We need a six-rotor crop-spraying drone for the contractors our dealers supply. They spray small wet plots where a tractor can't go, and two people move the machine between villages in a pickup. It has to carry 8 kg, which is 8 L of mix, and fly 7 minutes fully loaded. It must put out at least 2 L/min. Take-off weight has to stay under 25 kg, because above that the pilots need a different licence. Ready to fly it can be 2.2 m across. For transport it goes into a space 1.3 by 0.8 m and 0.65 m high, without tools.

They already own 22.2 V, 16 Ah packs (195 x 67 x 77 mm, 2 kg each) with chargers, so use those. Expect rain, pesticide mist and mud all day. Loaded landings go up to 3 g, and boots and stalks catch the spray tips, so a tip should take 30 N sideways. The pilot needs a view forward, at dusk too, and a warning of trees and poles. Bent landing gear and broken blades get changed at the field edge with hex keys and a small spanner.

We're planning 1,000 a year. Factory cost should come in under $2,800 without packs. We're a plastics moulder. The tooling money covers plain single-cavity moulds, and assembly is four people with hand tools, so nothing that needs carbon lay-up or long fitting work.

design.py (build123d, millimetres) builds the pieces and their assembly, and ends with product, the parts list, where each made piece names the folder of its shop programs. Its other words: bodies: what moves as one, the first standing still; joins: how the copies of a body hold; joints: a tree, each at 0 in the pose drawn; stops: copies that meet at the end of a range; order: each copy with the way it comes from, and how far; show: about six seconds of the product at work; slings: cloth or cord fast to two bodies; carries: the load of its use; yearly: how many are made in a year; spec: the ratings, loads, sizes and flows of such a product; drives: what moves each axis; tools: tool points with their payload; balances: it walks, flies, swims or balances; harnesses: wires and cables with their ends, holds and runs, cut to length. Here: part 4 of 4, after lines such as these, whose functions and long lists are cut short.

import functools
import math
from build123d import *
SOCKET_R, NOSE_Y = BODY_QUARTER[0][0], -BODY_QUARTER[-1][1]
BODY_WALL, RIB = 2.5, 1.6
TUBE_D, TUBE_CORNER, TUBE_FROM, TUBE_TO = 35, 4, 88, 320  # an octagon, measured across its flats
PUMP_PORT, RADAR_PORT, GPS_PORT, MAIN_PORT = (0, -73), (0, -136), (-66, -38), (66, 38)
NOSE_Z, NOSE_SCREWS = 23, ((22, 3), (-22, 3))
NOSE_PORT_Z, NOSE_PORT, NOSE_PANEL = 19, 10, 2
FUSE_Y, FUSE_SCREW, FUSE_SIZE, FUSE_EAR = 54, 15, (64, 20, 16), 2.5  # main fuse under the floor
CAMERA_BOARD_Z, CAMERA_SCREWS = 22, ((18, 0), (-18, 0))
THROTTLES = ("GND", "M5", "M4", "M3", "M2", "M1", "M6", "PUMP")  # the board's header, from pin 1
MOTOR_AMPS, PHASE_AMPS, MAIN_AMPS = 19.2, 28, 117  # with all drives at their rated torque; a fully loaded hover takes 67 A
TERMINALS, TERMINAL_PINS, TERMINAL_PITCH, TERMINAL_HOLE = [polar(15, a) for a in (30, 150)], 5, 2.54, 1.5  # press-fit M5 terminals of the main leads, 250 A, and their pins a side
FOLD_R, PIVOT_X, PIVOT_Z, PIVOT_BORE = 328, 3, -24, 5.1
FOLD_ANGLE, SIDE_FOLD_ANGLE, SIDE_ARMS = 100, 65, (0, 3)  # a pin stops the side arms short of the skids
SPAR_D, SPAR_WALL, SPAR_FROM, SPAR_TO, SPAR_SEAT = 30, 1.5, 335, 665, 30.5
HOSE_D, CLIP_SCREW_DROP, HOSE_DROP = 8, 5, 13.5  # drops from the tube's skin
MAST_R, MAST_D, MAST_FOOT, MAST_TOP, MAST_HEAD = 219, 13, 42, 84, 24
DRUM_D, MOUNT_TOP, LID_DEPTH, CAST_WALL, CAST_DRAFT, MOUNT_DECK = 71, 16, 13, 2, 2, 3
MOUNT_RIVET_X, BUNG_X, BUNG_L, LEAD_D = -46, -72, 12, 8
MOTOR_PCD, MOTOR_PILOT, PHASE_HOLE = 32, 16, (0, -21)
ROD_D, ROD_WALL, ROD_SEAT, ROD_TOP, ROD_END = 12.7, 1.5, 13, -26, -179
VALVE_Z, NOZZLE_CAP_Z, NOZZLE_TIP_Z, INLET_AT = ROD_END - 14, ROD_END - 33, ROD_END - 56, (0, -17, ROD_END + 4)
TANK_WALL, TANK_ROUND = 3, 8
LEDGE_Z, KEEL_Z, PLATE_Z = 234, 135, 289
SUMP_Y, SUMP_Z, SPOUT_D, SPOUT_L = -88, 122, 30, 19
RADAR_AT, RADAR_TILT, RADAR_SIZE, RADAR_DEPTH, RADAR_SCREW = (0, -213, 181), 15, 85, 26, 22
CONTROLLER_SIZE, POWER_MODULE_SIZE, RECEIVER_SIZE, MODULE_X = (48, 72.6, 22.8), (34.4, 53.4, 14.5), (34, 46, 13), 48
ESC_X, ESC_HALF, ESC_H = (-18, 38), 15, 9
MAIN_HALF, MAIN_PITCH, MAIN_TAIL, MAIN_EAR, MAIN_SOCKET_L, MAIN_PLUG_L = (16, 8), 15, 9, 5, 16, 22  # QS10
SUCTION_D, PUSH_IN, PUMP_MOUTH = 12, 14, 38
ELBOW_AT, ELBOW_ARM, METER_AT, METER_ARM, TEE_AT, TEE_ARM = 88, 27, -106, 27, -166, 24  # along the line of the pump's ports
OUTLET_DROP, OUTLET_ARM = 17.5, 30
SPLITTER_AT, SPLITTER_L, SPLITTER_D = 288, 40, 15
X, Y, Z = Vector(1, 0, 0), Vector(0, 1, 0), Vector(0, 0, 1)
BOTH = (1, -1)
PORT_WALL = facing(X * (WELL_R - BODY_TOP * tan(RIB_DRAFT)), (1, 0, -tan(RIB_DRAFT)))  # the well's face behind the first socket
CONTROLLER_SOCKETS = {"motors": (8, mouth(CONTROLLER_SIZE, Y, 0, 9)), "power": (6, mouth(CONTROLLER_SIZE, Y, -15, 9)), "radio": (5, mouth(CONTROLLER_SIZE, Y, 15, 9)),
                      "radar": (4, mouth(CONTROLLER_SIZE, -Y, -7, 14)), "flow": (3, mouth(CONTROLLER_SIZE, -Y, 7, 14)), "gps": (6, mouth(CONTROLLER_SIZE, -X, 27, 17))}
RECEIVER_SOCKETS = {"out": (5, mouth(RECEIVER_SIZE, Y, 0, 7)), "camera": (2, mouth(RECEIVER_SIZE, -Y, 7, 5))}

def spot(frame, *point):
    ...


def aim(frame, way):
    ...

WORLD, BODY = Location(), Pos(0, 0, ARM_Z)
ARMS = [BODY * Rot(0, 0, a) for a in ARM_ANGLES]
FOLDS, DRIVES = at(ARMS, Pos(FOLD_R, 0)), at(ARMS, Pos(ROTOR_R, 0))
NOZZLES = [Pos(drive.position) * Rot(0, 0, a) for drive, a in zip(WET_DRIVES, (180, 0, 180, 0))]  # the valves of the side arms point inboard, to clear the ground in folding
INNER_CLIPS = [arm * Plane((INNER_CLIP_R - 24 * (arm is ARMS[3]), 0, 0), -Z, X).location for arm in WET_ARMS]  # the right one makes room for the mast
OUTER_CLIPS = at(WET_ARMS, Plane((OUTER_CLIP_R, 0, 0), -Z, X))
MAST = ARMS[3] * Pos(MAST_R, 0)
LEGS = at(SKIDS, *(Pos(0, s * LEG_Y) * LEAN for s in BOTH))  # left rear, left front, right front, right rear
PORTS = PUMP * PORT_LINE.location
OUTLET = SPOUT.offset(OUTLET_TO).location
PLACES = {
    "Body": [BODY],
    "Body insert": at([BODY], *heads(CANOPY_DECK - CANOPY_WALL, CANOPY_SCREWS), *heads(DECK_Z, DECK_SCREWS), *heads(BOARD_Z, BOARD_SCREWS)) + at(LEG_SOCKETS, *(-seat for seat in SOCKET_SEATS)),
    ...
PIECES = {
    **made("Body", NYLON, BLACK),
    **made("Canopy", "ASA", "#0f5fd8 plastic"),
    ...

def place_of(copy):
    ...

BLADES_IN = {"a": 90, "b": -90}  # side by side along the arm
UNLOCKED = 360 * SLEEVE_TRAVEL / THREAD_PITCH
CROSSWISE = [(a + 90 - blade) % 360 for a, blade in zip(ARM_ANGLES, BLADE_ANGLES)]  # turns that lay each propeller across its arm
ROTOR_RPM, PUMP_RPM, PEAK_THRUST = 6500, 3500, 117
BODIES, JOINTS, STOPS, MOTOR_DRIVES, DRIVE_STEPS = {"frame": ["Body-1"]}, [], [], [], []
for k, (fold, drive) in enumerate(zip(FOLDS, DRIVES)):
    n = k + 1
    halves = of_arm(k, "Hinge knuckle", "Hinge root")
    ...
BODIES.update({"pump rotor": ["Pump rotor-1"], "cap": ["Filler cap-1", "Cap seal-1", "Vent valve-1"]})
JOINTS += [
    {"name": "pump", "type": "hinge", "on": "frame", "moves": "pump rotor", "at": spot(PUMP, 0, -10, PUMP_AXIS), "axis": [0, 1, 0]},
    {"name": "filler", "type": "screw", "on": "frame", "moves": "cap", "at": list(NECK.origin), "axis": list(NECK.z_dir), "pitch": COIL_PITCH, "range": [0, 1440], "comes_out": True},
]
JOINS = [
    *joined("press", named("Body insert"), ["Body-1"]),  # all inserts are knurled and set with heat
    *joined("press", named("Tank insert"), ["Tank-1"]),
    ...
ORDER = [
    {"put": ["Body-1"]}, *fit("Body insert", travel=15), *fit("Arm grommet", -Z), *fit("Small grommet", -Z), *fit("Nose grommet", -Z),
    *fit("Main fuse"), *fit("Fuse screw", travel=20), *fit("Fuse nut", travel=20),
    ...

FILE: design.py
# Rails: VBAT 44.4 V from two 6S packs in series; the two QS10 plugs isolate it, and disarming by radio stops the motors.
#   It carries 67 A in hover and 117 A without end; full throttle, 270 A or 45 A an arm, lasts a second or two, which the fuses ride through.
#   GND -> right pack -> MID -> main fuse 150 A -> LINK -> left pack -> VBAT, all in AWG4 silicone wire, 180 A plugs and 250 A terminals.
#   The power module reports VBAT over CAN, and the controller lands before the cells are flat; the receiver carries its telemetry.
#   VBAT -> fuses F11..F16, 35 A -> VM1..VM6 -> J11..J16 -> arm leads (AWG12 silicone, 38 A) -> six speed controllers -> phase leads -> motors; throttles M1..M6 from J21..J26.
#   VPUMP 44.4 V 1.4 A (F2) -> J4 -> pump lead -> the pump's own driver; its throttle from J6.
#   VPMU 44.4 V 0.2 A (F1) -> J3 -> power module -> +5V 1.8 A -> flight controller -> receiver, satellite antenna, radar, flow meter.
#   +12V 0.25 A (F3, U1) -> J5 (the only Micro-Fit plug) -> camera and head lamps; its video goes to the receiver.
def end(copy, by, origin, out, row=None, **more):
    """Where a wire ends on a copy, in that copy's frame."""
    frame = place_of(copy)
    return {"on": copy, "by": by, "at": spot(frame, *origin), "out": aim(frame, out), **({"row": aim(frame, row)} if row else {}), **more}


def socket_end(copy, pins, seat):
    return end(copy, f"JST GH {pins}", seat.origin, seat.z_dir, seat.x_dir, fitted_in_place=True, keyed="labelled sleeve")


def on_board(ref, **more):
    return {"board": "Power board-1", "ref": ref, **more}


def via(frame, *points):
    return [spot(frame, *p) for p in points]


def leg_tie(leg, x, y, up):
    # releasable, like the splitters' ties, so that a front leg comes out without a cutter
    return {"tie": f"Leg-{leg + 1}", "at": spot(LEGS[leg], x, y, up), "along": aim(LEGS[leg], Z)}


def potted(grommet, dx, dy=0):
    # silicone fills a small grommet round its leads, and so seals and relieves them
    return {"by": "glue", "on": f"Small grommet-{grommet}", "at": spot(PLACES["Small grommet"][grommet - 1], dx, dy, BODY_WALL / 2), "along": [0, 0, 1]}


def harness(name, after, ends, runs, **more):
    return {"name": name, "after": after, "ends": ends, "runs": runs, **more}


def signal_cable(d, *nets):
    colours = ("red", "black", "white", "yellow", "green", "blue")
    return [{"kind": f"{len(nets)}x0.14 screened cable", "d": d, "from": "a", "to": "b", "cores": [[net, str(k), str(k), colour, 0.4 if k < 3 else 0.02] for k, (net, colour) in enumerate(zip(nets, colours), 1)]}]


def hose(name, d, first, second, run, **more):
    # the 8 mm hoses end at their fittings' mouths, and are cut longer by what goes into the collets
    ends = {key: end(copy, "fitting", origin, out) for key, (copy, origin, out) in zip("ab", (first, second))}
    return harness(name, "Nozzle body-4", ends, [["a", *run, "b"]], cables=[{"kind": f"clear PU hose {d}x{d * 2 // 3}", "d": d, "from": "a", "to": "b"}], **more)


HARNESSES = []
for n, arm in enumerate(ARMS, 1):
    esc = f"Speed controller-{n}"
    leads = {str(pin): spot(DRIVES[n - 1], ESC_X[0], y, -6) for pin, y in enumerate((-2.5, 2.5, 6, 7.5), 1)}
    HARNESSES += [
        harness(f"Arm lead {n}", "Board screw-4",  # drawn through the arm as the lid goes on, and plugged in now
                {"esc": end(esc, "lead", (ESC_X[0], 0, -6), -X, Y, pins=leads), "power": on_board(f"J1{n}", keyed="reaches its own socket only"), "signal": on_board(f"J2{n}", keyed="reaches its own socket only")},
                [{"via": ["esc", 50, "bung", 625, *via(arm, (560, 7, 3), (480, -7, 3), (400, 6, 0), (FOLD_R, 0, -6), (270, -7, 6), (205, 7, 6), (140, -6, -6)), "grommet"], "cover": "braid"},
                 ["grommet", 47, *via(arm, (56, 0, 4)), "power"], ["grommet", 34, *via(arm, (69, 0, -6)), "signal"]],
                holds={"bung": {"by": f"Tube bung-{n}", "at": spot(DRIVES[n - 1], BUNG_X + BUNG_L / 2, 0), "along": aim(arm, -X)},
                       "grommet": {"by": f"Arm grommet-{n}", "at": spot(arm, *PORT_WALL.offset(BODY_WALL / 2).origin), "along": aim(arm, -X)}},
                wires=[["GND", "power.1", "esc.1", "AWG12 silicone black", MOTOR_AMPS], [f"VM{n}", "power.2", "esc.2", "AWG12 silicone red", MOTOR_AMPS],
                       [f"M{n}", "signal.1", "esc.3", "AWG26 silicone white", 0.01], ["GND", "signal.2", "esc.4", "AWG26 silicone black", 0.01]]),
        harness(f"Phase leads {n}", f"@motor {n}",
                {"a": end(f"Motor stator-{n}", "lead", (*PHASE_HOLE, 0), -Z, X, pitch=4.8), "b": end(esc, "solder", (24, 0, 0), -X, Y, pitch=4.8)}, [["a", 105, *via(DRIVES[n - 1], (-8, -20, 5), (-20, -9, 3), (-8, 1, 1)), "b"]],
                wires=[[f"{phase}{n}", f"a.{pin}", f"b.{pin}", f"AWG12 silicone {colour}", PHASE_AMPS] for pin, (phase, colour) in enumerate(zip("UVW", ("blue", "yellow", "orange")), 1)]),
    ]
for n, s, minus, plus, inside in ((1, 1, "LINK", "VBAT", 68), (2, -1, "GND", "MID", 58)):
    socket = f"Main socket-{n}"
    poles = [(minus, "a.1", "AWG4 silicone black"), (plus, "a.2", "AWG4 silicone red")]  # minus is pin 1 on both main plugs
    HARNESSES += [
        harness(f"Pack lead {n}", f"Main plug-{n}",
                {"a": end(f"Pack boot-{n}", "lead", (s * 29, 10, 5), X * s, Y * s, pitch=9),
                 "b": end(f"Main plug-{n}", "solder", (0, 0, MAIN_PLUG_L), Z, X, pitch=MAIN_PITCH)},
                [["a", 145, [s * 122, -42, 378], "b"]], wires=[[net, pin, pin.replace("a", "b"), wire, MAIN_AMPS] for net, pin, wire in poles]),
        harness(f"Main lead {n}", "Board screw-4",  # soldered to its socket on the bench; its lugs are bolted to the board from above and under the fuse's cover
                {"a": end(socket, "solder", (0, 0, -MAIN_TAIL), -Z, X, pitch=MAIN_PITCH), "fuse": end("Main fuse-1", "screw", (s * FUSE_SIZE[0] / 2, 0, 10), X * s),
                 "board": on_board(f"J{n}", by="ring M5", mm2=25, out=list(Vector(TERMINALS[n - 1]).normalized()), row=list(Z))},  # tubular lugs for 25 mm2
                [["a", 175, [s * 135, 106, 380], [s * 85, 72, 385], "floor", inside, *via(BODY, (s * 57, 33, -33)), "board"], ["a", 185, [s * 135, 104, 368], [s * 85, 70, 404], "fuse"]],
                holds={"floor": {**potted(3 + n, 0), "along": [-0.3 * s, -0.2, 1]}},
                wires=[[net, pin, f"{to}.1", wire, MAIN_AMPS] for (net, pin, wire), to in zip(poles, ("fuse", "board")[::s])]),
    ]
HARNESSES += [
    harness("Throttle lead", "Receiver-1", {"a": socket_end("Flight controller-1", *CONTROLLER_SOCKETS["motors"]), "b": on_board("J7")}, [["a", 80, *via(BODY, (0, 58, 28), (0, 53, 0)), "b"]],
            wires=[[net, f"a.{9 - pin}", f"b.{pin}", "AWG26 black" if net == "GND" else "AWG26 white", 0.01] for pin, net in enumerate(THROTTLES, 1)]),
    harness("Module feed", "Receiver-1", {"a": end("Power module-1", "lead", (10, POWER_MODULE_SIZE[1] / 2, 7), Y, X, pitch=2.5), "b": on_board("J3", keyed="reaches its own socket only")},
            [["a", 110, *via(BODY, (58, 42, 28), (42, 42, 22), (12, 38, 16)), "b"]], wires=[["GND", "a.1", "b.1", "AWG20 silicone black", 0.2], ["VPMU", "a.2", "b.2", "AWG20 silicone red", 0.2]]),
    harness("Controller feed", "Receiver-1", {"a": end("Power module-1", "lead", (-7, POWER_MODULE_SIZE[1] / 2, 9), Y, X, pitch=1.25), "b": socket_end("Flight controller-1", *CONTROLLER_SOCKETS["power"])},
            [{"via": ["a", 60, *via(BODY, (29, 54, 40)), "b"], "cover": "twisted"}],
            wires=[[net, f"a.{pin}", f"b.{pin}", f"AWG26 {colour}", amps] for pin, (net, colour, amps) in enumerate([("+5V", "red", 0.9)] * 2 + [("CANH", "white", 0.02), ("CANL", "yellow", 0.02)] + [("GND", "black", 0.9)] * 2, 1)]),
    harness("Receiver lead", "Receiver-1", {"a": socket_end("Receiver-1", *RECEIVER_SOCKETS["out"]), "b": socket_end("Flight controller-1", *CONTROLLER_SOCKETS["radio"])},
            [["a", 65, *via(BODY, (-32, 54, 39)), "b"]], wires=[["+5V", "a.1", "b.1", "AWG26 red", 0.2], ["GND", "a.2", "b.2", "AWG26 black", 0.2], ["SBUS", "a.3", "b.3", "AWG26 white", 0.01],
                                                                ["UPLINK", "a.4", "b.4", "AWG26 yellow", 0.01], ["TELEMETRY", "a.5", "b.5", "AWG26 green", 0.01]]),
    harness("Camera lead", "Nose nut-2",
            {"a": end("Camera-1", "lead", (0, NOSE_PORT_Z - NOSE_Z, CAMERA_BOARD_Z - 7), -Z, X, pitch=1.25), "power": on_board("J5"), "video": socket_end("Receiver-1", *RECEIVER_SOCKETS["camera"])},
            [{"via": ["a", 105, *via(BODY, (0, NOSE_Y, NOSE_PORT_Z), (-18, -130, 31)), "fork"], "cover": "twisted"}, ["fork", 85, *via(BODY, (-12, -58, 18)), "power"], ["fork", 70, *via(BODY, (-38, -48, 36)), "video"]],
            holds={"fork": {"at": spot(BODY, -20, -85, 33), "along": [0, 1, 0]}},
            wires=[["+12V", "a.1", "power.1", "AWG26 red", 0.25], ["GND", "a.2", "power.2", "AWG26 black", 0.25], ["VIDEO", "a.3", "video.1", "AWG26 yellow", 0.01], ["GND", "a.4", "video.2", "AWG26 black", 0.01]]),
    harness("Pump lead", "Receiver-1",
            {"a": end("Pump-1", "lead", (17, 6, 10), X, Y, pitch=2), "power": on_board("J4", keyed="reaches its own socket only"), "signal": on_board("J6", keyed="white housing")},
            [{"via": ["a", 175, [178, -22, 218], [174, -34, 255], "leg", 210, [115, -44, 365], [88, -54, 400], [28, -73, 397], "floor", 34, "fork"], "cover": "braid"},
             ["fork", 75, *via(BODY, (0, -54, 12)), "power"], ["fork", 55, *via(BODY, (5, -60, 0)), "signal"]],
            holds={"leg": leg_tie(1, 0, 11.5, 322), "floor": potted(1, 3), "fork": {"at": spot(BODY, *PUMP_PORT, -15), "along": [0, 0, 1]}},
            wires=[["GND", "a.1", "power.1", "AWG20 silicone black", 1.4], ["VPUMP", "a.2", "power.2", "AWG20 silicone red", 1.4], ["PUMP", "a.3", "signal.1", "AWG26 white", 0.01], ["GND", "a.4", "signal.2", "AWG26 black", 0.01]]),
    harness("Flow meter lead", "Receiver-1", {"a": end("Flow meter-1", "lead", (0, 11, -5), Y), "b": socket_end("Flight controller-1", *CONTROLLER_SOCKETS["flow"])},
            [["a", 330, [68, -80, 125], [110, -95, 180], [174, -98, 216], [165, -95, 262], "leg", 210, [106, -80, 385], [60, -120, 392], [14, -136, 398], "floor", 180, *via(BODY, (8, -136, 15), (8, -105, 44)), "b"]],
            holds={"leg": leg_tie(1, -10.5, 0, 335), "floor": potted(2, 4)}, cables=signal_cable(3, "+5V", "GND", "FLOW")),
    harness("Radar lead", "Receiver-1", {"a": end("Radar-1", "lead", (-RADAR_SIZE / 2, -8, -5), -X), "b": socket_end("Flight controller-1", *CONTROLLER_SOCKETS["radar"])},
            [["a", 305, [-100, -190, 182], [-165, -130, 212], [-172, -100, 255], "leg", 210, [-106, -80, 385], [-60, -120, 392], [-14, -136, 398], "floor", 180, *via(BODY, (-3, -134, 15), (-6, -105, 44)), "b"]],
            holds={"leg": leg_tie(2, -10.7, 0, 335), "floor": potted(2, -4)}, cables=signal_cable(3.4, "+5V", "GND", "CANH", "CANL")),
    harness("Satellite lead", "Satellite antenna-1", {"a": end("Satellite antenna-1", "lead", (-14, 4, 0), -Z), "b": socket_end("Flight controller-1", *CONTROLLER_SOCKETS["gps"])},
            [["a", 33, "mast", 250, *via(BODY, (-200, -21, 8), (-172, -30, -52), (-100, -38, -72)), "floor", 125, *via(BODY, (-66, -36, 25)), "b"]],
            holds={"mast": {"tie": "Mast-1", "at": spot(MAST, -8.6, 2.5, MAST_TOP - 32), "along": [0, 0, -1]}, "floor": potted(3, 1, 3.5)}, cables=signal_cable(3.6, "+5V", "GND", "TX", "RX", "SCL", "SDA")),
]
for n, y, holds, run in ((1, -18, {"floor": potted(3, -1, -4.5)}, [235, *via(BODY, (-218, -34, 18), (-190, -40, -20), (-150, -44, -56), (-88, -44, -64)), "floor", 115, *via(BODY, (-62, -46, 28))]),
                         (2, 18, {}, [285, *via(BODY, (120, 32, 22), (85, 34, 48), (0, 44, 60), (-50, 40, 50))])):
    HARNESSES.append(harness(f"Antenna lead {n}", "Satellite antenna-1", {"a": end(f"Radio antenna-{n}", "lead", (0, 0, 3), Z), "b": end("Receiver-1", "U.FL", (-11, y, RECEIVER_SIZE[2]), Z, exit=[0, math.copysign(1, y), 0], keyed="either socket serves")},
                             [["a", *run, "b"]], holds=holds, cables=[{"kind": "coax", "d": 1.4, "from": "a", "to": "b"}]))

HARNESSES += [
    hose("Suction hose", SUCTION_D, ("Outlet elbow-1", (OUTLET_ARM - PUSH_IN, 0, OUTLET_DROP), X), ("Suction elbow-1", Z * (ELBOW_ARM - PUSH_IN), Z), [323, [110, -82, 58], [185, -60, 68], [230, -42, 118]]),
    hose("Left riser", HOSE_D, ("Hose tee-1", -Y * TEE_ARM, -Y), ("Splitter-1", (0, 0, 0), -Z), [470, [40, 45, 85], [130, 40, 95], [180, -45, 125], [192, -80, 190]]),
    hose("Right riser", HOSE_D, ("Hose tee-1", -Z * TEE_ARM, -Z), ("Splitter-2", (0, 0, 0), -Z), [290, [-70, -44, 124], [-130, -62, 152], [-176, -78, 195]]),
]
for n, (k, splitter, outlet, rise, span) in enumerate(((0, 1, -7, 208, 279), (3, 2, 7, 186, 303), (4, 2, -7, 190, 279), (5, 1, 7, 190, 279)), 1):
    s, arm, inboard = BOTH[splitter - 1], ARMS[k], 1 if k in SIDE_ARMS else -1
    clips = {name: {"by": f"{name} hose clip-{n}", "at": spot(frames[n - 1], d / 2 + HOSE_DROP, 0), "along": aim(arm, X)} for name, frames, d in (("Inner", INNER_CLIPS, TUBE_D), ("Outer", OUTER_CLIPS, SPAR_D))}
    clips["Rod"] = {"tie": f"Drop rod-{n}", "at": spot(NOZZLES[n - 1], inboard * ((ROD_D + HOSE_D) / 2 + 0.3), 0, -95), "along": [0, 0, -1]}
    way_up = [(120, -86, 372), (95, -125, 406)] if k % 3 else [(143, -82, 370), (153, -66, 405), (160, -25, 413)]
    HARNESSES.append(hose(f"Nozzle hose {n}", HOSE_D, (f"Splitter-{splitter}", (outlet, 0, SPLITTER_L), Z), (f"Nozzle body-{n}", INLET_AT, Z),
                          [rise, *([s * x, y, z] for x, y, z in way_up), "Inner", span, *via(arm, (FOLD_R, 0, -43)), "Outer", 221, *via(arm, (600, 0, -24), (665, 0, -38)), "Rod", 83, *via(NOZZLES[n - 1], (8 * inboard, -10, -135))], holds=clips))


def spin(turns):
    """Neighbouring rotors turn opposite ways."""
    return {f"rotor {k + 1}": 360 * turns * (-1) ** k for k in range(len(ARMS))}


def every_arm(joint, value):
    return {joint.format(k + 1): value for k in range(len(ARMS))}


PARKED = {name: angle + more for (name, angle), more in zip(spin(10).items(), CROSSWISE)}
SHOW = [
    {"move": spin(2), "light": True, "seconds": 1},
    {"move": {**spin(10), "pump": 1440}, "seconds": 2.5, "steady": True},
    {"move": PARKED, "seconds": 0.5},
    {"move": {**every_arm("blade {}a fold", BLADES_IN["a"]), **every_arm("blade {}b fold", BLADES_IN["b"]), **every_arm("lock {}", UNLOCKED)}, "seconds": 1},
    {"move": every_arm("fold {}", 48), "seconds": 1.5},
]

FLOWS = [
    {"of": "water", "bar": 0.02, "in": [0, SUMP_Y, KEEL_Z + 20], "out": spot(OUTLET, OUTLET_ARM - 2, 0, OUTLET_DROP)},
    {"of": "water", "bar": 3.5, "in": spot(PORTS, ELBOW_AT, 0, ELBOW_ARM - 2), "out": spot(PORTS, TEE_AT, 0, 2 - TEE_ARM)},
]

product = {
    "name": "Agricultural spraying hexacopter drone, 8 L",
    "yearly": 1000,
    "pieces": PIECES,
    "bodies": BODIES,
    "joins": JOINS,
    "joints": JOINTS,
    "stops": STOPS,
    "slings": [["Cap tether-1", "frame", "cap"]],  # its ring turns round the neck with the cap
    "drives": [*MOTOR_DRIVES, {"joint": "pump", "by": ["Pump-1", "Pump rotor-1"], "rated": 0.15, "peak": 0.3, "speed": 6 * PUMP_RPM}],
    "tools": [{"on": "Tank-1", "at": [0, -20, KEEL_Z + TANK_WALL], "payload_kg": 8}],
    "carries": [{"on": ["Tank-1"], "newtons": 80}],
    "balances": True,  # it flies
    "order": ORDER,
    "harnesses": HARNESSES,
    "show": SHOW,
    "spec": {"grams": 16560, "size": [None, None, 566], "volts": 44.4, "watts": 3000, "run_hours": 0.12, "use": "outdoor, wet", "rpm": ROTOR_RPM, "flows": FLOWS,
             "loads": [{"on": "Motor mount-2", "newtons": PEAK_THRUST, "way": [0, 0, 1], "at": spot(DRIVES[1], 0, 0, MOUNT_TOP)}]},
}
